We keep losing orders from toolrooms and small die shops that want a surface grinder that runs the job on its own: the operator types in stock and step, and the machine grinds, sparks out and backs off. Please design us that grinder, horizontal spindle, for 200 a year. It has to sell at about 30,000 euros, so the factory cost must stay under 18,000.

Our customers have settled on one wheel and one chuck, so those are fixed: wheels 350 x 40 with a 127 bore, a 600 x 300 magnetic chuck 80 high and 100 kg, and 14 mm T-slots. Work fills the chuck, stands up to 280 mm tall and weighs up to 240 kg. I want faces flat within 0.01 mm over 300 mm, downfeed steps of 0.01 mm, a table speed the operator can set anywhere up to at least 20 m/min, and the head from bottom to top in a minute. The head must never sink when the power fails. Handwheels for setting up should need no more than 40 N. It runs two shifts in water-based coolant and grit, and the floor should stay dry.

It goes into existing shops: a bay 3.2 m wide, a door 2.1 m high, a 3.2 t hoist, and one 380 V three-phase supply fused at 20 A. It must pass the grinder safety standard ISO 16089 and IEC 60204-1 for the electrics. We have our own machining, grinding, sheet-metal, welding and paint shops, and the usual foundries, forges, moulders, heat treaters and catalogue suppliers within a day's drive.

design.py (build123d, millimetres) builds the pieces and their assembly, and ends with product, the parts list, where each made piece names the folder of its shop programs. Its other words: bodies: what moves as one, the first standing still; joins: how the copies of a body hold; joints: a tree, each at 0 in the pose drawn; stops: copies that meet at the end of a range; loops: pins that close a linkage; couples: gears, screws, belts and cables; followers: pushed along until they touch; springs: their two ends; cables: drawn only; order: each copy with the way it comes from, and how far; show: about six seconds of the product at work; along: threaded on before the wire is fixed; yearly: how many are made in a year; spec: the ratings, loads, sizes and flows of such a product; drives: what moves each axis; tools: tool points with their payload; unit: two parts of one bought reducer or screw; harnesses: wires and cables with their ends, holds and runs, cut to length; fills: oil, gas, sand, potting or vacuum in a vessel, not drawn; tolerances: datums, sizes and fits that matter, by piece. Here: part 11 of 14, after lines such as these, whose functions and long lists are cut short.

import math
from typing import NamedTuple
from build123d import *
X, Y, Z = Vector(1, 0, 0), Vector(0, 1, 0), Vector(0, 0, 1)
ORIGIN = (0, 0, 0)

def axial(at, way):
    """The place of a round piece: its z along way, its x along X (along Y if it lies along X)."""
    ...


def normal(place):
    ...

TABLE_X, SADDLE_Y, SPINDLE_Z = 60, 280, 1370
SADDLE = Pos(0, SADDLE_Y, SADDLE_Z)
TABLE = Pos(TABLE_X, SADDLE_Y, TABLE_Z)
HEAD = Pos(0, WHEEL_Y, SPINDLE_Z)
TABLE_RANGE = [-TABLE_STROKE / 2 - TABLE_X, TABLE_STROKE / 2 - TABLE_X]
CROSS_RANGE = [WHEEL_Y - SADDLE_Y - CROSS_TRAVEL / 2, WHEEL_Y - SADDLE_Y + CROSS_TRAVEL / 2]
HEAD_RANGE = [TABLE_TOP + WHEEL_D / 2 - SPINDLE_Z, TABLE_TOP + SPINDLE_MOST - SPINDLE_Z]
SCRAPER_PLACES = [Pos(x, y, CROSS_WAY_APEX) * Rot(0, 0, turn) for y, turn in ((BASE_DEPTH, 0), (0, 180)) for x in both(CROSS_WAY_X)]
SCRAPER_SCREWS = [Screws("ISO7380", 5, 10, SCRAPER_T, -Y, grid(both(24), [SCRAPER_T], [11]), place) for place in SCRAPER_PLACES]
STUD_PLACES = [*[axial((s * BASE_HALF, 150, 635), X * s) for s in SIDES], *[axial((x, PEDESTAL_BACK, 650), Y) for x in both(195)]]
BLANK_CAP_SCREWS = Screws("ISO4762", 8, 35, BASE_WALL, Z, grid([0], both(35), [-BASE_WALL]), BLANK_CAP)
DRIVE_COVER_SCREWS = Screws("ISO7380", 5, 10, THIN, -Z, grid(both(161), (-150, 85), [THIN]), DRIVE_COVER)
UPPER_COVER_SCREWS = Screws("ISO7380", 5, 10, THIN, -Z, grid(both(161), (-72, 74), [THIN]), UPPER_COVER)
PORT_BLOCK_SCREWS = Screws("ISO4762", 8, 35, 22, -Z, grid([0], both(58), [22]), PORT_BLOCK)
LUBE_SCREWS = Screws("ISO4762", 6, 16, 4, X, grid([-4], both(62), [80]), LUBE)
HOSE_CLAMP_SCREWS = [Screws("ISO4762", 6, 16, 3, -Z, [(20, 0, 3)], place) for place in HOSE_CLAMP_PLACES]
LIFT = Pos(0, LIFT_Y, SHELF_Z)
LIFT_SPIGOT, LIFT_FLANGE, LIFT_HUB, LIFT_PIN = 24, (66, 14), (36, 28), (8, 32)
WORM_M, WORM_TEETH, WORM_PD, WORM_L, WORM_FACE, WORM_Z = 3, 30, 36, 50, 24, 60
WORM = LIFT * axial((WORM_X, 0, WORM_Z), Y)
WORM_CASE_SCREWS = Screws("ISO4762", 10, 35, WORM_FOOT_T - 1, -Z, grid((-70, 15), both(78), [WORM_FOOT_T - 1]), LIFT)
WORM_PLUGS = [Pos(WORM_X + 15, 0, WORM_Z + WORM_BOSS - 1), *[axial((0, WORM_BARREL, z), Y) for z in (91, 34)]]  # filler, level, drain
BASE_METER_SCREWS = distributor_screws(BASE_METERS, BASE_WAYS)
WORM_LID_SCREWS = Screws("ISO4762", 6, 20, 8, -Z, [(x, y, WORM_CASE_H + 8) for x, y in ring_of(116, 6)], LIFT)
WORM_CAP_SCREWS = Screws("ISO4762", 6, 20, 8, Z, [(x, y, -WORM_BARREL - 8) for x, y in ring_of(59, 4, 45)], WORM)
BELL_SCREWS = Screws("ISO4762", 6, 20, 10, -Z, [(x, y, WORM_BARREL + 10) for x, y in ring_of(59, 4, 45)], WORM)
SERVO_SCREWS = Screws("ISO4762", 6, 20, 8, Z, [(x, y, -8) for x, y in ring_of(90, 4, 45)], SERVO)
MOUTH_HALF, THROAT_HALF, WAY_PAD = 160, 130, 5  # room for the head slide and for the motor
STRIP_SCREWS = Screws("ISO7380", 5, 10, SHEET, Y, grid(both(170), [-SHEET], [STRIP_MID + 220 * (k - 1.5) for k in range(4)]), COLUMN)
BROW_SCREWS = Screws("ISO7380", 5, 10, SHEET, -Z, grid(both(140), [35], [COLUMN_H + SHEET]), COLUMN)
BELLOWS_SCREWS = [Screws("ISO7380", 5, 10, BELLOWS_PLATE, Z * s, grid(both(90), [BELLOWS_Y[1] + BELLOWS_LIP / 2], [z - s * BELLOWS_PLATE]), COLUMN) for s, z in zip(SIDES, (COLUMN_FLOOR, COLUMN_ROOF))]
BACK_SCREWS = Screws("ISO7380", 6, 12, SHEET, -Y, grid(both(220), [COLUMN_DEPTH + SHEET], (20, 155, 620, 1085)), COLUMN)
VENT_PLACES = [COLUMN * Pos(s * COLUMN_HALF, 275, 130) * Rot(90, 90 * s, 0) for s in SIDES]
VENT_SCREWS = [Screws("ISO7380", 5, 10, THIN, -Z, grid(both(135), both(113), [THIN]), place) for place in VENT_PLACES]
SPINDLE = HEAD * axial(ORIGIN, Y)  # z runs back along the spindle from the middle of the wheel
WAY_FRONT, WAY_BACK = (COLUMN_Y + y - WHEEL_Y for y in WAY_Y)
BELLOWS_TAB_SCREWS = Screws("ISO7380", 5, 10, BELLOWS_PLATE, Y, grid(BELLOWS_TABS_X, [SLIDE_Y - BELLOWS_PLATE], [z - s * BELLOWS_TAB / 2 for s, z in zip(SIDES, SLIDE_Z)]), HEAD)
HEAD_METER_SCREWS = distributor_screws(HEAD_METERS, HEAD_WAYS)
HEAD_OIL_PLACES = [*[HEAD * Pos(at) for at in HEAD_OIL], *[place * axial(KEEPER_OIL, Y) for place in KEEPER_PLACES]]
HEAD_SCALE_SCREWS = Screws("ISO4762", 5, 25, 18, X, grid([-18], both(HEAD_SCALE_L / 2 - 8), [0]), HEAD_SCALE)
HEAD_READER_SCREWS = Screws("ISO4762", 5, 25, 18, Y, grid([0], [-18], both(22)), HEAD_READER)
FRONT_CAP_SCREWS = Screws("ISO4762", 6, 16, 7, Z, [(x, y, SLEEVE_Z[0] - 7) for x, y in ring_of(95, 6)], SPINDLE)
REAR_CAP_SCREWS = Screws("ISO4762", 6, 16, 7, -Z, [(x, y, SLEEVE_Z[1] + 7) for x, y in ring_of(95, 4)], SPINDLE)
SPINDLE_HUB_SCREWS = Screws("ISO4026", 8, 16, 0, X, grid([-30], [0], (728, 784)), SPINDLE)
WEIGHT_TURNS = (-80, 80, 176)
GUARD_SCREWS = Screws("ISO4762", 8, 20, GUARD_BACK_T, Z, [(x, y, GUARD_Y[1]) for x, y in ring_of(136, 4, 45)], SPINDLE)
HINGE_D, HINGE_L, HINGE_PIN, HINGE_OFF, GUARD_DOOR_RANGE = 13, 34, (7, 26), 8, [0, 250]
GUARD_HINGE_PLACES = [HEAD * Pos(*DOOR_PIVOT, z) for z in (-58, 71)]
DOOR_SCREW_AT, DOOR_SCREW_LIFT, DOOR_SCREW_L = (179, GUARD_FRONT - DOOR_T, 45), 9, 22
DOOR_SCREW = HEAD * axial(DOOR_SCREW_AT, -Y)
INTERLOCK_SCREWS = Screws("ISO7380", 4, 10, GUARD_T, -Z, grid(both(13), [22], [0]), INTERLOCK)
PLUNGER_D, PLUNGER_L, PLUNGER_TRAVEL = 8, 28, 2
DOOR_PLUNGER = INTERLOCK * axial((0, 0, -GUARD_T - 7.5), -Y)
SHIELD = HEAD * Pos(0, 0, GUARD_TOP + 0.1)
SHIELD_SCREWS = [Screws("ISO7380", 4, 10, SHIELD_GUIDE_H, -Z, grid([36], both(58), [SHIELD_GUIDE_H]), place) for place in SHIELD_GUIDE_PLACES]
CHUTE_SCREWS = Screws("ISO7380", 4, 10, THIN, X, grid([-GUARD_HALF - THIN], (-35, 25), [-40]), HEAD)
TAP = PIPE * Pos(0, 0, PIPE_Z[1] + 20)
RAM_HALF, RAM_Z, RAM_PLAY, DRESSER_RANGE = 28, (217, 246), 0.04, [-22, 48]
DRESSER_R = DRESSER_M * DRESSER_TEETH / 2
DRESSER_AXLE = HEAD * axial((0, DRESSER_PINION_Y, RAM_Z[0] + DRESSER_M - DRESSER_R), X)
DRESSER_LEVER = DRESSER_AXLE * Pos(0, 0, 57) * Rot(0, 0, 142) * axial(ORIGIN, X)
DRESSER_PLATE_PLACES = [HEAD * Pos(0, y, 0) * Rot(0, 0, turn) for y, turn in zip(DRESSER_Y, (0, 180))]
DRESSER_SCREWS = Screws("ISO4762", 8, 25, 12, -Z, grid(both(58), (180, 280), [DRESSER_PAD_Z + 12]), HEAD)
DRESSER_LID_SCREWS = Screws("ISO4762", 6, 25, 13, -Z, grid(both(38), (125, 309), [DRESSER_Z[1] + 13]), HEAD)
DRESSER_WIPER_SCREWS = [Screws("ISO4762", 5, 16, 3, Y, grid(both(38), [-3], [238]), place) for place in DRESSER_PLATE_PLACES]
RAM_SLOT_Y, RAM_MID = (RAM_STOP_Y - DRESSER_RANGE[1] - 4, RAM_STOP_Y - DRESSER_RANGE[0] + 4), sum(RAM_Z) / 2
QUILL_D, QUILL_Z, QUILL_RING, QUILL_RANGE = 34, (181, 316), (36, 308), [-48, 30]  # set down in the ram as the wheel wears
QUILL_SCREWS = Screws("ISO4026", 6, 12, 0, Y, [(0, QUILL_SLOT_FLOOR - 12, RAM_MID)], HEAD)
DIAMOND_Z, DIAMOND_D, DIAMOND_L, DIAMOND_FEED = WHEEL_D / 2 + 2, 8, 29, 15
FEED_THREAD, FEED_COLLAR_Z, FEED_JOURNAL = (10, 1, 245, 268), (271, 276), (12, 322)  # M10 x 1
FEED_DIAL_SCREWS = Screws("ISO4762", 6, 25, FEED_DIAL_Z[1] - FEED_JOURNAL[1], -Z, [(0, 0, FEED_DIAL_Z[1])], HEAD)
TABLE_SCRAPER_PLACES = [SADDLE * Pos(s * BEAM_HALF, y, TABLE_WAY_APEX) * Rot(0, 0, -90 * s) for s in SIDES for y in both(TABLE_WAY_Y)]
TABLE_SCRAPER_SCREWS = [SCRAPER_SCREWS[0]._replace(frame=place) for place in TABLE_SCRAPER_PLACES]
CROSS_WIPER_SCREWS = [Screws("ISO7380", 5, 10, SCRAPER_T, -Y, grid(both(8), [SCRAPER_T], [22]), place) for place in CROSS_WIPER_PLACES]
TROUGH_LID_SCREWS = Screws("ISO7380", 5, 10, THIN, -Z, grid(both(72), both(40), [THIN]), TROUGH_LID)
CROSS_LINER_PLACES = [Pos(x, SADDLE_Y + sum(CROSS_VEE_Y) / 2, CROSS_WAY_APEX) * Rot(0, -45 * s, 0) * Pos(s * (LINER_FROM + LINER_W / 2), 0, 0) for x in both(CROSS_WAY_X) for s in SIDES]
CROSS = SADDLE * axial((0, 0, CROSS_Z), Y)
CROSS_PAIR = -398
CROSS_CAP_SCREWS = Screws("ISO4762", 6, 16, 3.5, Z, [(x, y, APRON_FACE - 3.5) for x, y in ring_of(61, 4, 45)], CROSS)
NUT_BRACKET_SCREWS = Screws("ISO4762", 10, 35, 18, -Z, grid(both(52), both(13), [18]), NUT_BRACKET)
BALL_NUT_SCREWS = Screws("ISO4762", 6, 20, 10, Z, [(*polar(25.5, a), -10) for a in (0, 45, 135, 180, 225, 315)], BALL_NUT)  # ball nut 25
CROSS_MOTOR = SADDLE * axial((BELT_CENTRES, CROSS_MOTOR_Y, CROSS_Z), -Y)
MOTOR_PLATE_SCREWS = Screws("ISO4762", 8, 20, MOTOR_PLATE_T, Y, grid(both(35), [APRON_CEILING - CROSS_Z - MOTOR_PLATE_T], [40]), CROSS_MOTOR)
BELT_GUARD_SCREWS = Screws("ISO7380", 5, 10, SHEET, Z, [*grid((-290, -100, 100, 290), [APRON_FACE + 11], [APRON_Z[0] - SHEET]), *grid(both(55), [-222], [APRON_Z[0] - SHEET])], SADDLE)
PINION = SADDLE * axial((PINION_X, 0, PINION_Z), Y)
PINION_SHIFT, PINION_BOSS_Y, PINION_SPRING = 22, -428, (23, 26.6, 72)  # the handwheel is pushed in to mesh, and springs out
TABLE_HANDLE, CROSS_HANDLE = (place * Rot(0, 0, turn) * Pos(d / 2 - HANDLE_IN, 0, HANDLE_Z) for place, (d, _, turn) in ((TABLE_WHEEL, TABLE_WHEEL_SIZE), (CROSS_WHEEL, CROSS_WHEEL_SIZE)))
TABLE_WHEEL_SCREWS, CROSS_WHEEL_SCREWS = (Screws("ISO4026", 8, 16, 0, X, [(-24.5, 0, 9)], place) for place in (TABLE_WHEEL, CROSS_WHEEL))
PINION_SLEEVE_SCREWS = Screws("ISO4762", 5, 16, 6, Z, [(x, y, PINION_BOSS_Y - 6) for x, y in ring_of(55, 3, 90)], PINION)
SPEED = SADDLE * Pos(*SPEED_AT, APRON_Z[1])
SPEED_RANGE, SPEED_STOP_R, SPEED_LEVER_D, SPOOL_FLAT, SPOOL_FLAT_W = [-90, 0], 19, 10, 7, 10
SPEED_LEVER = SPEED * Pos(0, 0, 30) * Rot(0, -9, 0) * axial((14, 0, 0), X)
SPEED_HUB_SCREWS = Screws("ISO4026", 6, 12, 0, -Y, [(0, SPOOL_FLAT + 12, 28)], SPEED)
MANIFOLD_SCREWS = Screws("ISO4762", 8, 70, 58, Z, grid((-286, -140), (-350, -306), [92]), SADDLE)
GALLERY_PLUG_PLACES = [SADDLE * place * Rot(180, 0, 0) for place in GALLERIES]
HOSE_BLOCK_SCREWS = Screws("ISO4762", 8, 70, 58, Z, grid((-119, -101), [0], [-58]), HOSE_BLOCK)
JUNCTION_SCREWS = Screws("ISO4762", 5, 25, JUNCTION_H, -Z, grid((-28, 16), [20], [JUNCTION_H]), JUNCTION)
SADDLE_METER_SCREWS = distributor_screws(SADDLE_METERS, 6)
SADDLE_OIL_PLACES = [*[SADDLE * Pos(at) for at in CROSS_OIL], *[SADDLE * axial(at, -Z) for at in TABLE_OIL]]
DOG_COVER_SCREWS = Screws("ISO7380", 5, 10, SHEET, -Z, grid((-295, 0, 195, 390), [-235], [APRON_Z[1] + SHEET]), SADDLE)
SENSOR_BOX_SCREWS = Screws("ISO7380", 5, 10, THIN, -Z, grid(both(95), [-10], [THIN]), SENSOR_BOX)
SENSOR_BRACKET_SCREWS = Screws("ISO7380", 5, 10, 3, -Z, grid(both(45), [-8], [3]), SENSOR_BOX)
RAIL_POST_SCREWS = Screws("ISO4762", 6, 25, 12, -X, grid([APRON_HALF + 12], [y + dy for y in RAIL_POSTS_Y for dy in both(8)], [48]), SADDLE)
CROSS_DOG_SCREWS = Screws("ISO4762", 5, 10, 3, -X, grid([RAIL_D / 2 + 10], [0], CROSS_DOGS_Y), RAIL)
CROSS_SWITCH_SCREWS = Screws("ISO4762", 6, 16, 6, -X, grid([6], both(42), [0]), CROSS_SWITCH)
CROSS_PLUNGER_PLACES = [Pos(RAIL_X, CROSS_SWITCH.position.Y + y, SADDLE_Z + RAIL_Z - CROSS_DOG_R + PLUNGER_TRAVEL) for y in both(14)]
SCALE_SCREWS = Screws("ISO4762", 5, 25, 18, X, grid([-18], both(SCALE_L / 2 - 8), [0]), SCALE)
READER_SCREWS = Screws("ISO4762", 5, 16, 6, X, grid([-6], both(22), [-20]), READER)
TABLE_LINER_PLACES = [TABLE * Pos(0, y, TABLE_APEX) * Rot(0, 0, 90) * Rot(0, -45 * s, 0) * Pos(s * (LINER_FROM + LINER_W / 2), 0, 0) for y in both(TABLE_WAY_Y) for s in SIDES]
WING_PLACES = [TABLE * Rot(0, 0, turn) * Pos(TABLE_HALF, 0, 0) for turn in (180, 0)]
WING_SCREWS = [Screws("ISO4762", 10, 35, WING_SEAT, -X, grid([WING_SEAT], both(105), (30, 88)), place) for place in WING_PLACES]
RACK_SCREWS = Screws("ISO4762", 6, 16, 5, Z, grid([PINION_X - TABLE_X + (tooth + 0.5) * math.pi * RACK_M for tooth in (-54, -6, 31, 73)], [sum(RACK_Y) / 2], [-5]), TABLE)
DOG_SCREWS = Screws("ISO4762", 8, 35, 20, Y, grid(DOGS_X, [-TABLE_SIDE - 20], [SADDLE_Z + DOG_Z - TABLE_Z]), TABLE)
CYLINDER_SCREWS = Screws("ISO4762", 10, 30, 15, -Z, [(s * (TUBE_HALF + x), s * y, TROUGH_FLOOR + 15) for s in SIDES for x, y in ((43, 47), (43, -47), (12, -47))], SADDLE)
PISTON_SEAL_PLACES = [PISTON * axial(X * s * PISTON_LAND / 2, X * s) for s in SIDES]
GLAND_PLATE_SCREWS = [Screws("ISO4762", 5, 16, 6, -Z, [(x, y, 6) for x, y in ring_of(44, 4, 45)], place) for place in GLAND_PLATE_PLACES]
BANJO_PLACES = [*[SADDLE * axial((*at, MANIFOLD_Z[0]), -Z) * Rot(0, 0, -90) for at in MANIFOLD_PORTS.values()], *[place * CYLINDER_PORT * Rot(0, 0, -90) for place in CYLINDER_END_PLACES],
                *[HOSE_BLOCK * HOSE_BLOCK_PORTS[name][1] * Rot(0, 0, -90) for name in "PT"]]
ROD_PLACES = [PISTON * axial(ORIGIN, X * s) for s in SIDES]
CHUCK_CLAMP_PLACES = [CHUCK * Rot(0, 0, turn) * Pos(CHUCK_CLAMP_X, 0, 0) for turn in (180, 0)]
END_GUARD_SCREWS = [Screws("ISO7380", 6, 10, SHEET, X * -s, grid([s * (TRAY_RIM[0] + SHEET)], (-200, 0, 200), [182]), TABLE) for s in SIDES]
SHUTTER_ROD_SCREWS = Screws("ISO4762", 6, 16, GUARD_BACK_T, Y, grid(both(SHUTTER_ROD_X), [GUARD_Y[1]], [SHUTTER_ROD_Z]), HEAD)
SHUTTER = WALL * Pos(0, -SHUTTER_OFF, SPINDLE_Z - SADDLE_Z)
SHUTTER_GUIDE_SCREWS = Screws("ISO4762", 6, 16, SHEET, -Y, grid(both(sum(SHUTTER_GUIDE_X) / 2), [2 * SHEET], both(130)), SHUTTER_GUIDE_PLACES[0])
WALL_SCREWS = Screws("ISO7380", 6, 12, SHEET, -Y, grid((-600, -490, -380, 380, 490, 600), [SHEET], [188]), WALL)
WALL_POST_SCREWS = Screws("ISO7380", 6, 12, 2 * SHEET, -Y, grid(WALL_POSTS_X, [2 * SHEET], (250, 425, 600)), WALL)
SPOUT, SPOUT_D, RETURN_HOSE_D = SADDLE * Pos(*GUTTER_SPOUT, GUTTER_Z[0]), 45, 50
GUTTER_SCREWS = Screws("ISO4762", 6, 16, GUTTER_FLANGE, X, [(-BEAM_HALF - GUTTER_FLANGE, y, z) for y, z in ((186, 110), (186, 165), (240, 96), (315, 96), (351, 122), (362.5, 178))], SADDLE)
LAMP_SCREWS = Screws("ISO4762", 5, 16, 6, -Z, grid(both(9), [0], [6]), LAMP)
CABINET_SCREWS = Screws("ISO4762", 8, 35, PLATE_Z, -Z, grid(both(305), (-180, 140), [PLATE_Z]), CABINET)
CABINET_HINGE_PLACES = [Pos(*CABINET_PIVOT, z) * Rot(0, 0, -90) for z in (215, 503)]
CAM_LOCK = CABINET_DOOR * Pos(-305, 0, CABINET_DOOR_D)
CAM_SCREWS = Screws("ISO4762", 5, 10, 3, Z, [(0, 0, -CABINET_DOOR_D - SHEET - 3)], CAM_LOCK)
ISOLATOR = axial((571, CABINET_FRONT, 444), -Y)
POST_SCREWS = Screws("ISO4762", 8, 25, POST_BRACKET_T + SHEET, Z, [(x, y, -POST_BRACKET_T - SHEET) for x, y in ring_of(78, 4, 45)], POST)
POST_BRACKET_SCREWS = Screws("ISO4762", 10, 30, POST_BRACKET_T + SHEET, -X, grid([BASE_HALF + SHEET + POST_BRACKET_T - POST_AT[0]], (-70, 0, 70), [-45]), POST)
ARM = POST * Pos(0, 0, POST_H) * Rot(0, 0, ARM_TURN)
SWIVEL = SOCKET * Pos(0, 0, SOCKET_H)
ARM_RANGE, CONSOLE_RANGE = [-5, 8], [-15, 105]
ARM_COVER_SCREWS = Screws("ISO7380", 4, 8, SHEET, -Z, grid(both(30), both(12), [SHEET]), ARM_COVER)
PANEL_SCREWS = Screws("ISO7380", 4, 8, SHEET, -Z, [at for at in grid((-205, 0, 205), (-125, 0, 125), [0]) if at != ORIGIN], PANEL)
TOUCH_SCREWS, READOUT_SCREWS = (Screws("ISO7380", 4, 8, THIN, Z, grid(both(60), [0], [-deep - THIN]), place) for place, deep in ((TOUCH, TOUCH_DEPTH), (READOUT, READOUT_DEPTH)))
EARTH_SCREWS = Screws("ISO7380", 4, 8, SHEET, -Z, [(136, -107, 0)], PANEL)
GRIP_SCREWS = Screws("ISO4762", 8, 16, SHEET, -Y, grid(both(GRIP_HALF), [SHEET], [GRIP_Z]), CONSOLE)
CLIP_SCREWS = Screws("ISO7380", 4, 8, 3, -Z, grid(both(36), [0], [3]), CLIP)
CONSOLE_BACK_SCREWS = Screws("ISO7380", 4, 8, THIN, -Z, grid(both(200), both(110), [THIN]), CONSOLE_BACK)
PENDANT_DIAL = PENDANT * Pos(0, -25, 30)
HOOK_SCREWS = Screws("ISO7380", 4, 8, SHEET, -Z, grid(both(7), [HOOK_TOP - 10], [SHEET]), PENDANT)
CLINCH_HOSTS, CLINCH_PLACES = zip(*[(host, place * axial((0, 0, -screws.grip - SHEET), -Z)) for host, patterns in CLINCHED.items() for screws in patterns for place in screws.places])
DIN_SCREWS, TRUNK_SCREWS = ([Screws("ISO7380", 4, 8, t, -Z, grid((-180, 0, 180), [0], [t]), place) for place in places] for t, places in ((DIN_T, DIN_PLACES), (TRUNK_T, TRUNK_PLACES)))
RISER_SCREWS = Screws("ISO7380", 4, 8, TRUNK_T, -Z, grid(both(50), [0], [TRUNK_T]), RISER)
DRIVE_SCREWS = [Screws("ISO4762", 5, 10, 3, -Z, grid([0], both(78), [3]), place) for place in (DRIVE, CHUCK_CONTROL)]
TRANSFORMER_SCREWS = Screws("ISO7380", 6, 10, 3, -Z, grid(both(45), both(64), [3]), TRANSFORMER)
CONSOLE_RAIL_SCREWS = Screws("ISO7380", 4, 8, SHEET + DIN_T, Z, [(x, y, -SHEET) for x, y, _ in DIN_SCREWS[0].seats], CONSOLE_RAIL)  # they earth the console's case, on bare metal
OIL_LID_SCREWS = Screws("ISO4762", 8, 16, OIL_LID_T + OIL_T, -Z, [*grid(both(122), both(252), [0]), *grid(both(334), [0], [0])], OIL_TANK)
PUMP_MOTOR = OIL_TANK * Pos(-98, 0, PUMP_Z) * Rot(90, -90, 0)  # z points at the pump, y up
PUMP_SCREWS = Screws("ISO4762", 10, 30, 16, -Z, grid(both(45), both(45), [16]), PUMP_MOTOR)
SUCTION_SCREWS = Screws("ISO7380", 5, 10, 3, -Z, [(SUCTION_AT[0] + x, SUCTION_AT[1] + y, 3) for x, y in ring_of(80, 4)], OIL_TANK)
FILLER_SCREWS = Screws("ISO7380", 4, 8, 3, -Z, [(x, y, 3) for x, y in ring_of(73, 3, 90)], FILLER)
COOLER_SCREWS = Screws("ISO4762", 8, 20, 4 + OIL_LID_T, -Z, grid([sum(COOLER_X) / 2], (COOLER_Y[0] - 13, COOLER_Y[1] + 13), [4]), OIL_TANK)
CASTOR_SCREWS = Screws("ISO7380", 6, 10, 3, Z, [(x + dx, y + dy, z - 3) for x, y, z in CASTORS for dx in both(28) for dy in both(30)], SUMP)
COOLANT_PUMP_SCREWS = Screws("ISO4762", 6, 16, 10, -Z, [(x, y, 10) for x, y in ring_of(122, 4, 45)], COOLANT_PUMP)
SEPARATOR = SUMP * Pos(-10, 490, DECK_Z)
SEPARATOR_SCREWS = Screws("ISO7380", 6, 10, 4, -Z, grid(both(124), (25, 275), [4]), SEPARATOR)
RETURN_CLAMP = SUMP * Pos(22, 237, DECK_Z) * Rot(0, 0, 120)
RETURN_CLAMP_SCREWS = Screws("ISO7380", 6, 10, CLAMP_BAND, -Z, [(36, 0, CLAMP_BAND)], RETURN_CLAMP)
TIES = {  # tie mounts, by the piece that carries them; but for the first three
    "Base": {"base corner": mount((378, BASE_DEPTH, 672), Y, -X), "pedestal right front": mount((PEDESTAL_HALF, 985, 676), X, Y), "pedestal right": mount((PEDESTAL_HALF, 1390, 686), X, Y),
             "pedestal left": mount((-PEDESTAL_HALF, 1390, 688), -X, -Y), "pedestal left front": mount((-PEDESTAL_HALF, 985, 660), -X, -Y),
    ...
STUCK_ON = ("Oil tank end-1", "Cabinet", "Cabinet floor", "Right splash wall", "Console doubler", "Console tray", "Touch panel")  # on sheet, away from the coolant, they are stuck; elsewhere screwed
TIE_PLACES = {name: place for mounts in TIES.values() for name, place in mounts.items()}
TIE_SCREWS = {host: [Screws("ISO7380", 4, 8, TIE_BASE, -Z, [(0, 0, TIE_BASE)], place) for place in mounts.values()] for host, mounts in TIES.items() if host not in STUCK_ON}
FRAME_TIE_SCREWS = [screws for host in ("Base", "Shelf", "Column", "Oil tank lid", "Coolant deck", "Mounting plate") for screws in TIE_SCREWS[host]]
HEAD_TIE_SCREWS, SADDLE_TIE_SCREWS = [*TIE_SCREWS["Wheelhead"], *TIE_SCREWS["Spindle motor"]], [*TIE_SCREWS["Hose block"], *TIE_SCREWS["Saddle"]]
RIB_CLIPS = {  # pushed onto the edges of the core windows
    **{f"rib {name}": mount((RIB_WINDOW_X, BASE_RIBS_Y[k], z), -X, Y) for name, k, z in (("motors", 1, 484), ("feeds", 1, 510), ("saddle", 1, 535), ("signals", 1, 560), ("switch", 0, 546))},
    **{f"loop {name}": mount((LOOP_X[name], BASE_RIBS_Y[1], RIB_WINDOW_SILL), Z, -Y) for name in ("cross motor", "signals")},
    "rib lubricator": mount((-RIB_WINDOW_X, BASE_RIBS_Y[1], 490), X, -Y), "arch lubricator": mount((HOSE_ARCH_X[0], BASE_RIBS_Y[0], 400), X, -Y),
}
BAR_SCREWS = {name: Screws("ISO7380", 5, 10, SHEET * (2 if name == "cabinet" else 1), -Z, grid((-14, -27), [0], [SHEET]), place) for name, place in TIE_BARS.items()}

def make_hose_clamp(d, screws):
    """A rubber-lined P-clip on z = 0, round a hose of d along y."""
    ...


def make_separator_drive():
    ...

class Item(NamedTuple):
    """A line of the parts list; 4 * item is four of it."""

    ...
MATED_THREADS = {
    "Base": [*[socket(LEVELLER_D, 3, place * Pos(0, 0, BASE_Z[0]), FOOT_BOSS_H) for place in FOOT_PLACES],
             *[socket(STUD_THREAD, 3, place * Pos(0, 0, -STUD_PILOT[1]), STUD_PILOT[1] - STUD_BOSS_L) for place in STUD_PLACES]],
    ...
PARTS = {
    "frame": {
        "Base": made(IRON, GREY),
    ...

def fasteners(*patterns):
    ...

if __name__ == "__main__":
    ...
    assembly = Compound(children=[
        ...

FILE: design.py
        SEPARATOR * make_separator_drive(),  # Separator drive-1
        RETURN_CLAMP * make_hose_clamp(RETURN_HOSE_D, RETURN_CLAMP_SCREWS),  # Return hose clamp-1

        # stock screws that several units share
        *fasteners(DRIVE_COVER_SCREWS, UPPER_COVER_SCREWS, STRIP_SCREWS, BROW_SCREWS, *VENT_SCREWS, *SCRAPER_SCREWS, *BELLOWS_SCREWS, SUCTION_SCREWS, BAR_SCREWS["cabinet"], BAR_SCREWS["column"], BELLOWS_TAB_SCREWS, BAR_SCREWS["motor"], DOG_COVER_SCREWS, BELT_GUARD_SCREWS, SENSOR_BOX_SCREWS, SENSOR_BRACKET_SCREWS, *TABLE_SCRAPER_SCREWS, TROUGH_LID_SCREWS, *CROSS_WIPER_SCREWS),  # Cover screw
        *fasteners(BLANK_CAP_SCREWS, PORT_BLOCK_SCREWS, CABINET_SCREWS, DOG_SCREWS),  # Cap screw M8x35
        *fasteners(SPINDLE_HUB_SCREWS, CROSS_WHEEL_SCREWS, TABLE_WHEEL_SCREWS),  # Hub set screw
        *fasteners(*FRAME_TIE_SCREWS, *DIN_SCREWS, *TRUNK_SCREWS, RISER_SCREWS, FILLER_SCREWS, *HEAD_TIE_SCREWS, *SADDLE_TIE_SCREWS, ARM_COVER_SCREWS, PANEL_SCREWS, TOUCH_SCREWS, READOUT_SCREWS, CLIP_SCREWS, HOOK_SCREWS, CONSOLE_BACK_SCREWS, CONSOLE_RAIL_SCREWS, EARTH_SCREWS),  # Button screw M4x8
        *fasteners(*SHIELD_SCREWS, CHUTE_SCREWS, INTERLOCK_SCREWS),  # Button screw M4x10
        *fasteners(CASTOR_SCREWS, TRANSFORMER_SCREWS, SEPARATOR_SCREWS, RETURN_CLAMP_SCREWS, *END_GUARD_SCREWS),  # Button screw M6x10
        *fasteners(BACK_SCREWS, WALL_SCREWS, WALL_POST_SCREWS),  # Button screw M6x12
        *fasteners(*DRIVE_SCREWS, CROSS_DOG_SCREWS, CAM_SCREWS),  # Cap screw M5x10
        *fasteners(READER_SCREWS, *DRESSER_WIPER_SCREWS, PINION_SLEEVE_SCREWS, *GLAND_PLATE_SCREWS, LAMP_SCREWS),  # Cap screw M5x16
        *fasteners(BASE_METER_SCREWS, HEAD_SCALE_SCREWS, HEAD_METER_SCREWS, HEAD_READER_SCREWS, SADDLE_METER_SCREWS, SCALE_SCREWS, JUNCTION_SCREWS),  # Cap screw M5x25
        *fasteners(LUBE_SCREWS, CROSS_SWITCH_SCREWS, COOLANT_PUMP_SCREWS, *HOSE_CLAMP_SCREWS, FRONT_CAP_SCREWS, REAR_CAP_SCREWS, SHUTTER_ROD_SCREWS, CROSS_CAP_SCREWS, GUTTER_SCREWS, SHUTTER_GUIDE_SCREWS, RACK_SCREWS),  # Cap screw M6x16
        *fasteners(DRESSER_LID_SCREWS, FEED_DIAL_SCREWS, RAIL_POST_SCREWS),  # Cap screw M6x25
        *fasteners(OIL_LID_SCREWS, GRIP_SCREWS),  # Cap screw M8x16
        *fasteners(COOLER_SCREWS, GUARD_SCREWS, MOTOR_PLATE_SCREWS),  # Cap screw M8x20
        *fasteners(POST_SCREWS, DRESSER_SCREWS),  # Cap screw M8x25
        *fasteners(POST_BRACKET_SCREWS, PUMP_SCREWS, CYLINDER_SCREWS),  # Cap screw M10x30
        *fasteners(WORM_CASE_SCREWS, NUT_BRACKET_SCREWS, *WING_SCREWS),  # Cap screw M10x35
    ])

# ---------------------------------------------------------------- joins, axes and order of assembly


def in_all(name):
    """The line of a part, over all bodies."""
    uses = [lines[name] for lines in PARTS.values() if name in lines]
    return Item(uses[0].entry, sum(use.count for use in uses), tuple(screws for use in uses for screws in use.patterns))


LINES = {name: in_all(name) for lines in PARTS.values() for name in lines}


def every(*names):
    """All copies of the pieces named; a copy or a group stands for itself."""
    return [copy for name in names for copy in ([f"{name}-{k + 1}" for k in range(LINES[name].count)] if name in LINES else [name])]


def on_body(body, *names):
    """Those copies of the pieces named that belong to a body."""
    owners = [owner for name in names for owner, lines in PARTS.items() if name in lines for _ in range(lines[name].count)]
    return [copy for copy, owner in zip(every(*names), owners) if owner == body]


def listed(name, line):
    folder = {} if "bought" in line.entry else {"folder": name.lower().replace(" ", "_")}
    return {**folder, **line.entry, **({"threads": MATED_THREADS[name]} if name in MATED_THREADS else {})}


def joined(how, host, *names):
    """Each copy of names joined to host, or to the host of its own number."""
    hosts = every(host)
    return [[copy, hosts[k % len(hosts)], how] for name in names for k, copy in enumerate(every(name))]


def joint(name, kind, on, moves, place, span=None, **more):
    """A joint along or about the z of place."""
    return {"name": name, "type": kind, "on": on, "moves": moves, "at": place.position, "axis": place.z_axis.direction, **({"range": span} if span else {}), **more}


def stop(name, at, *between):
    return {"joint": name, "at": at, "between": between}


def put(names, way=None, travel=60, **more):
    return {"put": every(*names.split(", ")), **({"from": way, "travel": travel} if way else {}), **more}


def put_each(name, places, travel, way=Z, body=None):
    """A step for each copy, or for those of one body; it comes from way in its own coordinates."""
    return [put(copy, (place * Pos(way)).position - place.position, travel) for copy, place in zip(on_body(body, name) if body else every(name), places)]


def screwed(*which, then=()):
    """A step for each pattern, given as such or by its screws' name; then: their further moves on the way out."""
    patterns = [screws for item in which for screws in (LINES[item].patterns if isinstance(item, str) else [item])]
    return [{"put": copies_in(screws), "path": [normal(screws.places[0]) * (screws.length + 2), *then]} for screws in patterns]


def copies_in(pattern):
    for name, line in LINES.items():
        owners = [screws for screws in line.patterns for _ in screws.seats]
        if found := [copy for copy, screws in zip(every(name), owners) if screws is pattern]:
            return found


def screwed_singly(which, then):
    """A step for each screw of a pattern, given as such or by its name; then(seat) gives its further moves on the way out."""
    (screws,) = LINES[which].patterns if isinstance(which, str) else [which]
    return [put(copy, path=[normal(place) * (screws.length + 2), *then(place.position)]) for copy, place in zip(copies_in(screws), screws.places)]


def mounts_on(host):
    return [copy for copy, name in zip(every("Tie mount"), TIE_PLACES) if name in TIES[host]]


def mounted(host, *then):
    """The steps that put the tie mounts on a piece; then: their further moves on the way out."""
    return [*[put(copy, path=[normal(place) * 8, *then]) for copy, place in zip(mounts_on(host), TIES[host].values())], *screwed(*TIE_SCREWS.get(host, ()), then=then)]


def group(name, *steps):
    return {"group": name, "steps": list(steps)}


JOINS = [
    *[[pad, screw, "rests"] for pad, screw in zip(every("Levelling screw"), every("Levelling pad"))],
    *joined("press", "Worm", *on_body("worm", "Feed bearing inner ring")),
    *[[pin, f"Column way-{2 - k // 2}", "press"] for k, pin in enumerate(every("Head stop pin"))],
    *joined("press", "Base", "Column dowel", *on_body("frame", "Feed dowel")),
    *joined("press", "Table pinion shaft", "Feed dowel-5"),
    *joined("press", "Table pinion", "Feed dowel-5"),
    *joined("press", "Worm case", "Worm wheel seal"),
    *joined("press", "Servo bell", "Worm shaft seal"),
    *joined("press", "Elevating screw", "Elevating screw pin"),
    *joined("weld", "Motor hood", "Motor hood end", "Column back"),
    *joined("glue", "Wheelhead", "Head way liner"),
    *joined("glue", "Keeper", "Keeper liner"),
    *joined("weld", "Wheel guard band", "Wheel guard back", "Wheel guard baffle", "Wheel guard lug", "Pipe block", "Guard hinge pin half"),
    *joined("weld", "Guard door", "Guard hinge socket half"),
    *joined("press", "Guard door", "Warning plate rivet"),
    *joined("press", "Dresser lid", "Dresser stop pin"),
    *joined("press", "Dresser axle", "Dresser pinion"),
    *joined("press", "Dresser quill", "Quill pin"),
    *joined("glue", "Saddle", "Cross way liner"),
    *joined("press", "Saddle", "Dowel 6x20-1", "Cylinder dowel"),
    *joined("press", "Gland plate", "Rod wiper"),
    *joined("press", "Cylinder end", "Rod bush"),
    *joined("press", "Cross motor shaft", "Cross motor pulley"),
    *joined("glue", "Table", "Table way liner"),
    *joined("press", "Table", *on_body("table", "Dowel 6x20")),
    ["Panel guide-1", "Left end guard-1", "weld"],
    ["Panel guide-2", "Right end guard-1", "weld"],
    *joined("rests", "Table", "Lower front panel"),
    *joined("rests", "Lower front panel", "Upper front panel"),
    *joined("weld", "Left splash wall", "Wall stiffener-1", "Left drip lip"),
    *joined("weld", "Right splash wall", "Wall stiffener-2", "Drip trough"),
    *joined("weld", "Middle splash wall", "Middle drip lip"),
    *joined("weld", "Right end guard", "Cable mast"),
    *joined("weld", "Cable mast", "Mast arm"),
    *joined("weld", "Gutter", "Gutter end", "Gutter flange", "Gutter spout"),
    *[[spigot, clip, "clamp"] for spigot, clip in zip(every("Coolant pump", "Coolant valve", "Magnetic separator", "Gutter spout"), every("Coolant hose clip", "Return hose clip"))],  # with the hose between them
    *joined("weld", "Cabinet", "Cabinet roof", "Cabinet floor", "Cabinet hinge pin half", "Earth tab-1"),
    *joined("weld", "Cabinet door", "Cabinet hinge socket half", "Earth tab-2"),
    *joined("glue", "Cabinet door", "Door gasket"),
    *joined("press", "Base", "Duct grommet"), *joined("press", "Post bracket", "Post grommet"),
    *joined("snap", "DIN rail-1", "Earth terminal strip", *on_body("frame", "Terminal strip")),
    *joined("snap", "DIN rail-2", "Controller", "Safety relay", "Line contactor", "Contactor", "Spindle brake", "Cross starter"),
    *joined("snap", "DIN rail-3", "Main breaker", "Overload breaker", "Transformer breaker", "Control breaker", "Power supply"),
    *joined("snap", "DIN rail-4", *on_body("console", "Terminal strip")),
    *joined("clamp", "Busbar", "Overload breaker"),  # by their terminal screws
    *joined("clamp", "Base", "Rib clip"),
    *[join for host in STUCK_ON for join in joined("glue", host, *mounts_on(host))],
    *joined("snap", "Cabinet floor", "Cabinet fan"),
    *joined("snap", "Cabinet", "Cabinet vent"),
    *joined("weld", "Console arm", "Arm pivot", "Arm cap", "Arm end", "Console socket"),
    *joined("weld", "Console tray", "Console pivot", "Console left side", "Console right side", "Console face"),
    *joined("weld", "Console face", "Console left side", "Console right side"),
    *joined("weld", "Console doubler", "Console tray", "Console pivot", "Console left side", "Console right side"),
    *[[nut, *every(host), "press"] for nut, host in zip(every("Clinch nut"), CLINCH_HOSTS)],
    *joined("glue", "Touch panel", "Touch screen"),
    *joined("glue", "Readout", "Readout window"),
    *joined("glue", "Pendant", "Pendant magnet"),
    *joined("magnet", "Console right side", "Pendant magnet"),
    *joined("weld", "Oil tank", "Oil tank end", "Oil tank skid", "Oil baffle", "Drain boss-2", *every("Weld nut")[:8]),
    ["Weld nut-9", "Oil tank end-2", "weld"],
    ["Weld nut-10", "Oil tank end-1", "weld"],
    *joined("weld", "Oil tank lid", "Weld nut-11", "Weld nut-12", "Large weld nut", "Drop pipe"),
    ["Suction pipe-1", "Suction fitting-1", "crimp"],  # the cutting ring of each tube fitting bites into its pipe
    ["Return pipe-1", "Return elbow-1", "crimp"],
    *joined("weld", "Coolant tank", "Coolant tank end", "Coolant baffle", "Castor bearer", "Drain boss-1"),
    ["Tank handle-1", "Coolant tank end-1", "weld"],
    ["Coolant deck-1", "Coolant tank-1", "rests"],
]

BEHIND_WHEEL = {"dresser lever": math.degrees(DRESSER_RANGE[1] / DRESSER_R)}

JOINTS = [
    joint("cross feed", "slide", "frame", "saddle", SADDLE * axial(ORIGIN, Y), CROSS_RANGE),
    joint("table traverse", "slide", "saddle", "table", TABLE * axial(ORIGIN, X), TABLE_RANGE),
    joint("downfeed", "slide", "frame", "head", HEAD * Pos(0, WAY_FRONT, 0), HEAD_RANGE),
    joint("spindle", "hinge", "head", "spindle", SPINDLE),
    joint("worm wheel", "hinge", "frame", "worm wheel", LIFT * Pos(0, 0, WORM_Z)),
    joint("worm", "hinge", "frame", "worm", WORM),
    joint("cross screw", "hinge", "saddle", "cross screw", CROSS * Pos(0, 0, CROSS_PAIR)),
    joint("cross motor", "hinge", "saddle", "cross motor rotor", CROSS_MOTOR * Rot(180, 0, 0)),
    joint("cross handle", "hinge", "cross screw", "cross handle", CROSS_HANDLE * axial(ORIGIN, Y), [0, 90], holds_by=every("Cross handle", "Cross handwheel")),
    joint("table handwheel", "turn-slide", "saddle", "table handwheel", PINION * Pos(0, 0, PINION_BOSS_Y), [0, PINION_SHIFT]),
    joint("table handle", "hinge", "table handwheel", "table handle", TABLE_HANDLE * axial(ORIGIN, Y), [0, 90], holds_by=every("Table handle", "Table handwheel")),
    joint("speed lever", "hinge", "saddle", "speed lever", SPEED, SPEED_RANGE, holds_by=every("Shaft O-ring-4", "Valve manifold")),
    # With the head low, the front panels are lifted out for the door, and it opens as far as the splash guards let it
    joint("guard door", "hinge", "head", "guard door", GUARD_HINGE_PLACES[0] * Rot(180, 0, 0), GUARD_DOOR_RANGE, holds_by="hand", after={"door screw.slide": DOOR_SCREW_LIFT, "downfeed": 200}),
    joint("door screw", "turn-slide", "guard door", "door screw", DOOR_SCREW, [0, DOOR_SCREW_LIFT]),  # with the door shut it runs in the thread of the guard's lug
    joint("coolant valve", "hinge", "head", "coolant lever", TAP * axial(ORIGIN, Y), [0, 90], holds_by=every("Coolant valve lever", "Coolant valve")),
    joint("dresser traverse", "slide", "head", "dresser ram", HEAD * axial((0, 0, RAM_Z[0]), Y), DRESSER_RANGE),
    joint("dresser lever", "hinge", "head", "dresser lever", DRESSER_AXLE * Rot(180, 0, 0), [math.degrees(y / DRESSER_R) for y in DRESSER_RANGE], holds_by="hand"),
    joint("slot shield", "slide", "head", "slot shield", SHIELD * axial(ORIGIN, Y), DRESSER_RANGE),
    joint("shutter", "slide", "saddle", "shutter", SHUTTER, HEAD_RANGE, lifts_off=True),
    joint("dresser quill", "slide", "dresser ram", "dresser quill", HEAD * Pos(0, 0, RAM_MID), QUILL_RANGE, after=BEHIND_WHEEL, holds_by=every("Set screw M6x12-1", "Dresser quill")),
    joint("dresser feed", "hinge", "dresser quill", "dresser feed", HEAD * Pos(0, 0, QUILL_RING[1]), [0, 360 * DIAMOND_FEED / FEED_THREAD[1]], after=BEHIND_WHEEL, holds_by=every("Shaft O-ring-1", "Dresser quill")),
    joint("diamond", "slide", "dresser quill", "diamond holder", HEAD * Pos(0, 0, RAM_MID), [-DIAMOND_FEED, 0]),
    joint("console arm", "hinge", "frame", "console arm", ARM, ARM_RANGE, holds_by=every("Drag screw-1", "Arm pivot")),
    joint("console", "hinge", "console arm", "console", SWIVEL, CONSOLE_RANGE, holds_by=every("Drag screw-3", "Console pivot")),
    joint("pendant dial", "hinge", "console", "pendant dial", PENDANT_DIAL, holds_by=every("Pendant dial", "Pendant")),
    joint("isolator", "hinge", "frame", "isolator knob", ISOLATOR, [0, 90], holds_by=every("Isolator knob", "Isolator")),
    joint("cabinet door", "hinge", "frame", "cabinet door", CABINET_HINGE_PLACES[0], [0, 180], holds_by="hand", after={"cam lock": 90}),
    joint("cam lock", "hinge", "cabinet door", "cam lock", CAM_LOCK, [0, 90], holds_by=every("Cam lock insert", "Cam lock")),

    joint("oil pump", "hinge", "frame", "pump rotor", PUMP_MOTOR),
    joint("door switch", "slide", "head", "door plunger", DOOR_PLUNGER, [-1, PLUNGER_TRAVEL]),
    *[joint(f"{end} limit", "slide", "frame", f"{end} plunger", place, [-1 - PLUNGER_TRAVEL, 0]) for end, place in zip(("front", "rear"), CROSS_PLUNGER_PLACES)],
]

STOPS = [
    *[stop("cross feed", at, "Saddle-1", "Cross nut bracket-1") for at in CROSS_RANGE],
    *[stop("table traverse", at, "Piston-1", f"Cylinder end-{2 - k}") for k, at in enumerate(TABLE_RANGE)],
    *[stop("downfeed", at, "Wheelhead-1", f"Head stop pin-{k + 1}") for k, at in enumerate(HEAD_RANGE)],
    stop("table handwheel.slide", 0, "Table pinion-1", "Pinion sleeve-1"),
    stop("table handwheel.slide", PINION_SHIFT, "Table handwheel-1", "Pinion sleeve-1"),
    *[stop("speed lever", at, "Speed lever hub-1", "Dowel 6x20-1") for at in SPEED_RANGE],
    stop("guard door", 0, "Guard door-1", "Wheel guard band-1"),
    stop("door screw.slide", 0, "Door screw-1", "Guard door-1"),
    stop("door screw.slide", DOOR_SCREW_LIFT, "Door screw clip-1", "Guard door-1"),
    *[stop("dresser traverse", at, "Dresser ram-1", "Dresser stop pin-1") for at in DRESSER_RANGE],
    *[stop("dresser quill", at, "Dresser quill-1", "Set screw M6x12-1") for at in QUILL_RANGE],
    *[stop("diamond", at, "Diamond holder-1", "Quill pin-1") for at in (-DIAMOND_FEED, 0)],
    *[stop("console arm", at, "Arm pivot-1", "Drag screw-1") for at in ARM_RANGE],
    *[stop("console", at, "Console pivot-1", "Drag screw-3") for at in CONSOLE_RANGE],
    stop("cabinet door", 0, "Cabinet door-1", "Cabinet-1"),
]

# Thread locker goes on the set screws that are not settings, on the levers and the piston rods, and on the screws of dresser dial, spindle caps, motors, wheel guard and cylinder.
# Pipe threads go in with sealant; a tab of its washer is bent into each slotted lock nut.
BASE_ORDER = [
    put("Base"), put("Hose clamp", -Z), *screwed(*HOSE_CLAMP_SCREWS, then=[-Z * 50]), put("Deck drain tail", Y),
    *mounted("Base"), *mounted("Shelf", Z * 40, -X * 150, Z * 300), *put_each("Rib clip", RIB_CLIPS.values(), 25),
    put("Blank cap", -Y), *screwed(BLANK_CAP_SCREWS, then=[Y * 80 - X * 40, -Z * 700]),
    put("Levelling screw", -Z), put("Levelling pad", -Z), *put_each("Lifting stud", STUD_PLACES, 70),
    group("port block", put("Port block"), put("Hose nipple-4, Hose nipple-5", -Y)), put("@port block", Y), *screwed(PORT_BLOCK_SCREWS), put("Hose nipple-1, Hose nipple-2", Y),
    put("Base oil distributor", path=[Z * 10, X * 165, Y * 250]), *screwed(BASE_METER_SCREWS, then=[Z * 30, X * 165, Y * 250]),
    group("downfeed",
          put("Worm case"), put("Thrust bearing housing washer-1, Thrust bearing shaft washer-1", Z, 100), put("Worm wheel", Z, 110),
          put("Thrust bearing housing washer-2, Thrust bearing shaft washer-2", Z), put("Thrust shim", Z), put("Worm case lid", Z), *screwed(WORM_LID_SCREWS),
          put("Worm wheel seal", -Z), *put_each("Screw plug", WORM_PLUGS, 20), put("Oil fitting-1", -X),
          group("worm", put("Worm"), put("Feed bearing outer ring-2, Feed bearing inner ring-2", Y)),
          put("@worm", Y, 125, lead=math.pi * WORM_M, at=WORM.position), put("Feed bearing outer ring-1, Feed bearing inner ring-1", -Y),
          put("Worm shim", -Y), put("Worm bearing cap", -Y), put("Servo bell", Y), *screwed(WORM_CAP_SCREWS, BELL_SCREWS), put("Worm shaft seal", Y, 100), put("Feed key-1", path=[X * 6, Y * 80])),
    put("@downfeed", path=[Z, Y * 450]), *screwed(WORM_CASE_SCREWS, then=[Z * 320]), put("Feed dowel-1, Feed dowel-2", Z, 340),
    group("servo", put("Servo motor, Servo motor shaft"), put("Servo coupling hub, Servo coupling spider", -Y), put("Servo coupling set screw-2", -X)),
    put("@servo", Y, 300), *screwed(SERVO_SCREWS), put("Servo coupling set screw-1", -X, 35),
]

COLUMN_ORDER = [
    put("Column dowel", Z), put("Column", Z), put("Cable gland-3", X), *mounted("Column"), put("Tie bar-2", Y), *screwed(BAR_SCREWS["column"]),
    *screwed_singly("Column screw", lambda at: [-Y * 100] if abs(at.X) < MOUTH_HALF else [Y * (VENT_PLACES[0].position.Y - at.Y), Z * 15, X * at.X]),
    put("Column way", -Y, 120), *screwed("Column way screw", then=[-Y * 120, Z * 1000]), put("Head stop pin", -Y, 120),
    group("elevating screw", put("Elevating screw"), put("Elevating flange", Z), put("Elevating screw pin", X)), put("@elevating screw", Z, 1700),
    group("head", put("Wheelhead"), put("Head way liner-1, Head way liner-2", Y), put("Head way liner-3", -X, 5),
          put("Small cable gland-1", -Y), put("Head oil distributor, Gib stud", Z), *put_each("Oil fitting", HEAD_OIL_PLACES, 20, body="head")[:4], *screwed(HEAD_METER_SCREWS),
          put("Nut M8-1", Z), put("Nut M8-2", Z), put("Gib", Z), put("Nut M8-3", Z)),
    put("@head", path=[Z * (LIFT_HUB[1] + 2), -Y * 200, Z * 800]), put("Keeper shim", Y),
    *[step for k, fitting in enumerate(on_body("head", "Oil fitting")[4:], 1) for step in (
        group(f"keeper {k}", put(f"Keeper-{k}"), put(f"Keeper liner-{k}", -Y), put(fitting, Y)), put(f"@keeper {k}", Y))], *screwed("Keeper screw"),
    *screwed_singly("Elevating flange screw", lambda at: [X * at.X, -Y * 200]),
]

SPINDLE_ORDER = [
    group("cartridge",
          put("Spindle shaft"), *[put(f"Spindle bearing outer ring-{k}, Spindle bearing inner ring-{k}", Y, 700) for k in (1, 2)],
          put("Spindle spacer", Y, 700), put("Spindle sleeve", Y, 700), *[put(f"Spindle bearing outer ring-{k}, Spindle bearing inner ring-{k}", Y, 120) for k in (3, 4)],
          put("Spindle tab washer", Y, 90), put("Spindle lock nut", Y, 90), put("Spindle rear cap", Y, 70), put("Spindle front cap", -Y, 150), *screwed(REAR_CAP_SCREWS, FRONT_CAP_SCREWS),
          put("Spindle key", X), put("Spindle coupling hub-1, Spindle coupling spider", Y), put("Hub set screw-1", -X)),
    put("@cartridge", -Y, 750), *screwed("Sleeve set screw", then=[-X * 30]),
    group("spindle motor", put("Spindle motor, Spindle motor shaft"), put("Spindle coupling hub-2", -Y), put("Hub set screw-2", -X)),
    put("@spindle motor", Y, 400), *screwed_singly("Spindle motor screw", lambda at: [Vector(at.X, 0, at.Z - SPINDLE_Z) * 0.4, Y * 350]),
    *mounted("Spindle motor"), put("Tie bar-3", path=[Y * 25, Z * 30, Y * 200]), *screwed(BAR_SCREWS["motor"], then=[Y * 150]),
    group("wheel guard",
          put("Wheel guard band"), put("Wheel guard back", Y), put("Wheel guard baffle", -Y, 160), put("Wheel guard lug", -Y), put("Pipe block", X), put("Guard hinge pin half", -X),
          put("Cable gland-4", Y), put("Cable gland nut-6", -Y, 160), put("Slot shield", Z), put("Shield guide", Z), put("Spark chute", -Z, 80), put("Door interlock switch, Door switch plunger", -Y), *screwed(*SHIELD_SCREWS, CHUTE_SCREWS, INTERLOCK_SCREWS)),
    put("Shutter rod", -Y, 420), put("@wheel guard", -Y, 200), *screwed(GUARD_SCREWS, SHUTTER_ROD_SCREWS),
    group("wheel",
          put("Wheel hub"), put("Grinding wheel", -Y, 90), put("Wheel clamp ring", -Y), *screwed("Wheel flange screw"),
          *[put(f"Balance weight-{k + 1}", -Y, turn={"at": SPINDLE.position, "axis": Y, "angle": -turn}) for k, turn in reversed(list(enumerate(WEIGHT_TURNS)))],
          *screwed("Balance weight set screw")),
    put("@wheel", -Y, 120), put("Spindle nut", -Y),
    group("guard door", put("Guard door"), put("Guard hinge socket half", -X), put("Warning plate", -Y), put("Warning plate rivet", -Y)),
    put("@guard door", Z, 30, turn={"at": GUARD_HINGE_PLACES[0].position, "axis": -Z, "angle": 90}), put("Door screw", -Y), put("Door screw clip", X, 8),
    put("Coolant pipe", Z, 200), put("Pipe clamp knob", X), put("Coolant nozzle", -Z, 15), put("Coolant valve, Coolant valve lever", Z), put("Coolant hose clip-2", Z),
    group("dresser",
          put("Dresser body"), put("Dresser pinion", -Z, 140), put("Dresser axle", X, 70), put("Dresser axle circlip", -X), put("Dresser lever", normal(DRESSER_LEVER)), put("Dresser knob", normal(DRESSER_LEVER)),
          put("Dresser ram", Z), put("Dresser lid", Z), put("Dresser stop pin", Z), *put_each("Dresser end plate", DRESSER_PLATE_PLACES, 140, -Y), *screwed(DRESSER_LID_SCREWS, *DRESSER_WIPER_SCREWS),
          group("holder", put("Diamond holder"), put("Shaft O-ring-2", -Z), put("Dressing diamond", -Z), *screwed("Diamond set screw"), put("Dresser feed screw", Z)),
          group("quill", put("Dresser quill"), put("@holder", -Z, 150), put("Quill pin", Y), put("Shaft O-ring-1", Z), put("Dresser dial", Z), *screwed(FEED_DIAL_SCREWS)),
          put("@quill", Z, 80), *screwed(QUILL_SCREWS)),
    put("@dresser", Z), *screwed_singly(DRESSER_SCREWS, lambda at: [X * at.X]),
]

COVER_ORDER = [
    put("Lower bellows, Upper bellows", -Y), *screwed(BELLOWS_TAB_SCREWS, then=[-Y * 150]),
    *[step for screws in BELLOWS_SCREWS for step in screwed_singly(screws, lambda at: [-X * at.X / 3, Y * 150, Z * (SPINDLE_Z - at.Z) / 2, Y * 400])],
    put("Column strip", -Y, 20), put("Column brow", Z, 100), *screwed(STRIP_SCREWS, BROW_SCREWS),
    put("Vertical scale, Vertical scale reader", -Y), *screwed(HEAD_SCALE_SCREWS, HEAD_READER_SCREWS, then=[-Y * 30]), *mounted("Wheelhead"),
    group("lubricator", put("Lubricator, Lubricator tank"), *screwed("Lubricator tank screw")), put("@lubricator", -X), *screwed(LUBE_SCREWS),
    put("Lower front panel", Z, 200), put("Upper front panel", Z, 120),
]

SADDLE_ORDER = [
    group("saddle",
          put("Saddle"), *put_each("Cross way liner", CROSS_LINER_PLACES, 10, -Z), put("Dowel 6x20-1", Z), put("Small cable gland-2", Y), *mounted("Saddle"),
          put("Cross way wiper", Y, 30), *screwed(*CROSS_WIPER_SCREWS),
          put("Junction box, Saddle oil distributor", -Z, 160), *screwed(JUNCTION_SCREWS, SADDLE_METER_SCREWS, then=[-Z * 140]), *put_each("Oil fitting", SADDLE_OIL_PLACES, 150, body="saddle"),
          group("cross screw",
                put("Cross ball screw, Cross ball nut"), put("Cross nut bracket", Y, 260), *screwed(BALL_NUT_SCREWS), put("Oil fitting-2", -Z), put("Feed key-2", X), put("Cross screw pulley", -Y, 170)),
          put("@cross screw", path=[Y * 125, -Z * 100]),
          *[put(f"Feed bearing outer ring-{k}, Feed bearing inner ring-{k}", -Y, 130) for k in (4, 3)], put("Cross tab washer", -Y, 100), put("Cross lock nut", -Y, 100),
          put("Cross bearing cap", -Y, 100), *screwed(CROSS_CAP_SCREWS),
          group("cross motor", put("Cross motor, Cross motor shaft"), put("Cross motor plate", -Y), *screwed("Cross motor screw"), put("Cross motor pulley", -Y)),
          put("@cross motor", -Z, 140), *screwed(MOTOR_PLATE_SCREWS), put("Cross belt", in_place="wound"),
          group("manifold",
                put("Valve manifold"), group("spool", put("Throttle spool"), put("Shaft O-ring-4", -Z)), put("@spool", Z, 70), *put_each("Screw plug", GALLERY_PLUG_PLACES, 10, body="saddle"), put("Oil fitting-19", -Y),
                *[put(names, Y) for k, valve in enumerate(("Brake valve", "Bypass valve", "Directional valve")) for names in (", ".join(every("Valve O-ring")[4 * k : 4 * k + 4]), valve)],
                *screwed("Directional valve screw")),
          put("@manifold", -Z, 200), *screwed(MANIFOLD_SCREWS), *put_each("Banjo fitting", BANJO_PLACES, 50)[:4], put("Belt guard", -Z), *screwed(BELT_GUARD_SCREWS),
          group("hose block",
                put("Hose block"), put("Hose nipple-9, Hose nipple-10, Oil fitting-17", -Z), put("Banjo fitting-7, Banjo fitting-8, Oil fitting-18", Z), *mounted("Hose block")),
          put("@hose block", -Z, 100), *screwed(HOSE_BLOCK_SCREWS)),
    put("@saddle", Z, 100), *screwed(NUT_BRACKET_SCREWS), put("Feed dowel-3, Feed dowel-4", Z, 200), put("Trough lid", Z, 100), *screwed(TROUGH_LID_SCREWS),
    *put_each("Way scraper", SCRAPER_PLACES, 20, Y), *screwed(*SCRAPER_SCREWS),
    put("Cross dial", -Y, 80), put("Handwheel key-1", X), put("Cross handwheel, Cross handle", -Y), *screwed("Dial set screw", CROSS_WHEEL_SCREWS),
    group("pinion",
          put("Table pinion shaft"), put("Throw-out O-ring, Shaft O-ring-3", Y, 290), put("Pinion spring", Y, 280), put("Pinion sleeve", Y, 300), put("Table pinion", Y), put("Feed dowel-5", X)),
    put("@pinion", -Y, 300), *screwed(PINION_SLEEVE_SCREWS), put("Oil fitting-20", -Z, 30),
    put("Handwheel key-2", X), put("Table handwheel, Table handle", -Y), *screwed(TABLE_WHEEL_SCREWS),
    put("Cross limit switch, Limit switch plunger", X), put("Cross scale, Scale reader", -X), *screwed(CROSS_SWITCH_SCREWS, SCALE_SCREWS, READER_SCREWS),
    group("stop rail", put("Stop rail"), put("Cross dog-1", -Y, 100), put("Cross dog-2", Y, 130), put("Rail post-1", -Y), put("Rail post-2", Y), *screwed("Rail set screw", CROSS_DOG_SCREWS)),
    put("@stop rail", X), *screwed(RAIL_POST_SCREWS),
]

TABLE_ORDER = [
    group("cylinder",
          put("Piston"), *put_each("Piston seal", PISTON_SEAL_PLACES, 50), *put_each("Piston rod", ROD_PLACES, 30), put("Cylinder tube", X, 1550),
          *[step for k, way in ((1, X), (2, -X)) for step in (
              group(f"cylinder end {k}", put(f"Cylinder end-{k}"), put(f"Cylinder O-ring-{k}", -way), put(f"Rod bush-{k}", way), put(f"Rod seal-{k}", way), put(f"Gland plate-{k}", way),
                    *screwed(GLAND_PLATE_SCREWS[k - 1]), put(f"Rod wiper-{k}", way), put(f"Banjo fitting-{k + 4}", Z.cross(way))),
              put(f"@cylinder end {k}", way, 660))]),
    put("@cylinder", Z, 100), *put_each("Table way scraper", TABLE_SCRAPER_PLACES, 20, Y), *screwed(CYLINDER_SCREWS, *TABLE_SCRAPER_SCREWS), put("Cylinder dowel", Z, 80),
    *[step for name in ("Piston rod nut", "Piston rod washer", "Piston rod buffer") for step in put_each(name, ROD_PLACES, 85)],
    group("table",
          put("Table"), *put_each("Table way liner", TABLE_LINER_PLACES, 10, -Z), put("Dog T-nut-1", -X, 120), put("Dog T-nut-2", X, 470), put("Table dog", -Y),
          *put_each("Table wing", WING_PLACES, 30, X), put("Table rack", -Z), *screwed(DOG_SCREWS, *WING_SCREWS, RACK_SCREWS), put("Dowel 6x20-2, Dowel 6x20-3", -Z)),
    put("@table", Z, 100), *[step for name in ("Piston rod buffer", "Piston rod washer", "Piston rod nut") for step in put_each(name, 3 * ROD_PLACES, 46)[2:]],
    *put_each("Chuck T-nut", CHUCK_CLAMP_PLACES, 65, X), put("Magnetic chuck", Z), *put_each("Chuck clamp", CHUCK_CLAMP_PLACES, 30, X), *screwed("Chuck clamp screw"),
    put("Dog cover", path=[Z * 8, -Y * 50, Z * 34, -Y * 60, Z * 400]), *screwed(DOG_COVER_SCREWS),
    put("Speed lever hub", Z), *screwed(SPEED_HUB_SCREWS, then=[Y * 10]), put("Speed lever", normal(SPEED_LEVER)),
    group("sensors", put("Sensor bracket"), put("Proximity switch", Y), put("Proximity switch nut-1, Proximity switch nut-2", -Y), put("Proximity switch nut-3, Proximity switch nut-4", Y)),
    put("@sensors", -Y, 40), *screwed(SENSOR_BRACKET_SCREWS), put("Sensor cover", Z), *screwed(SENSOR_BOX_SCREWS),
]
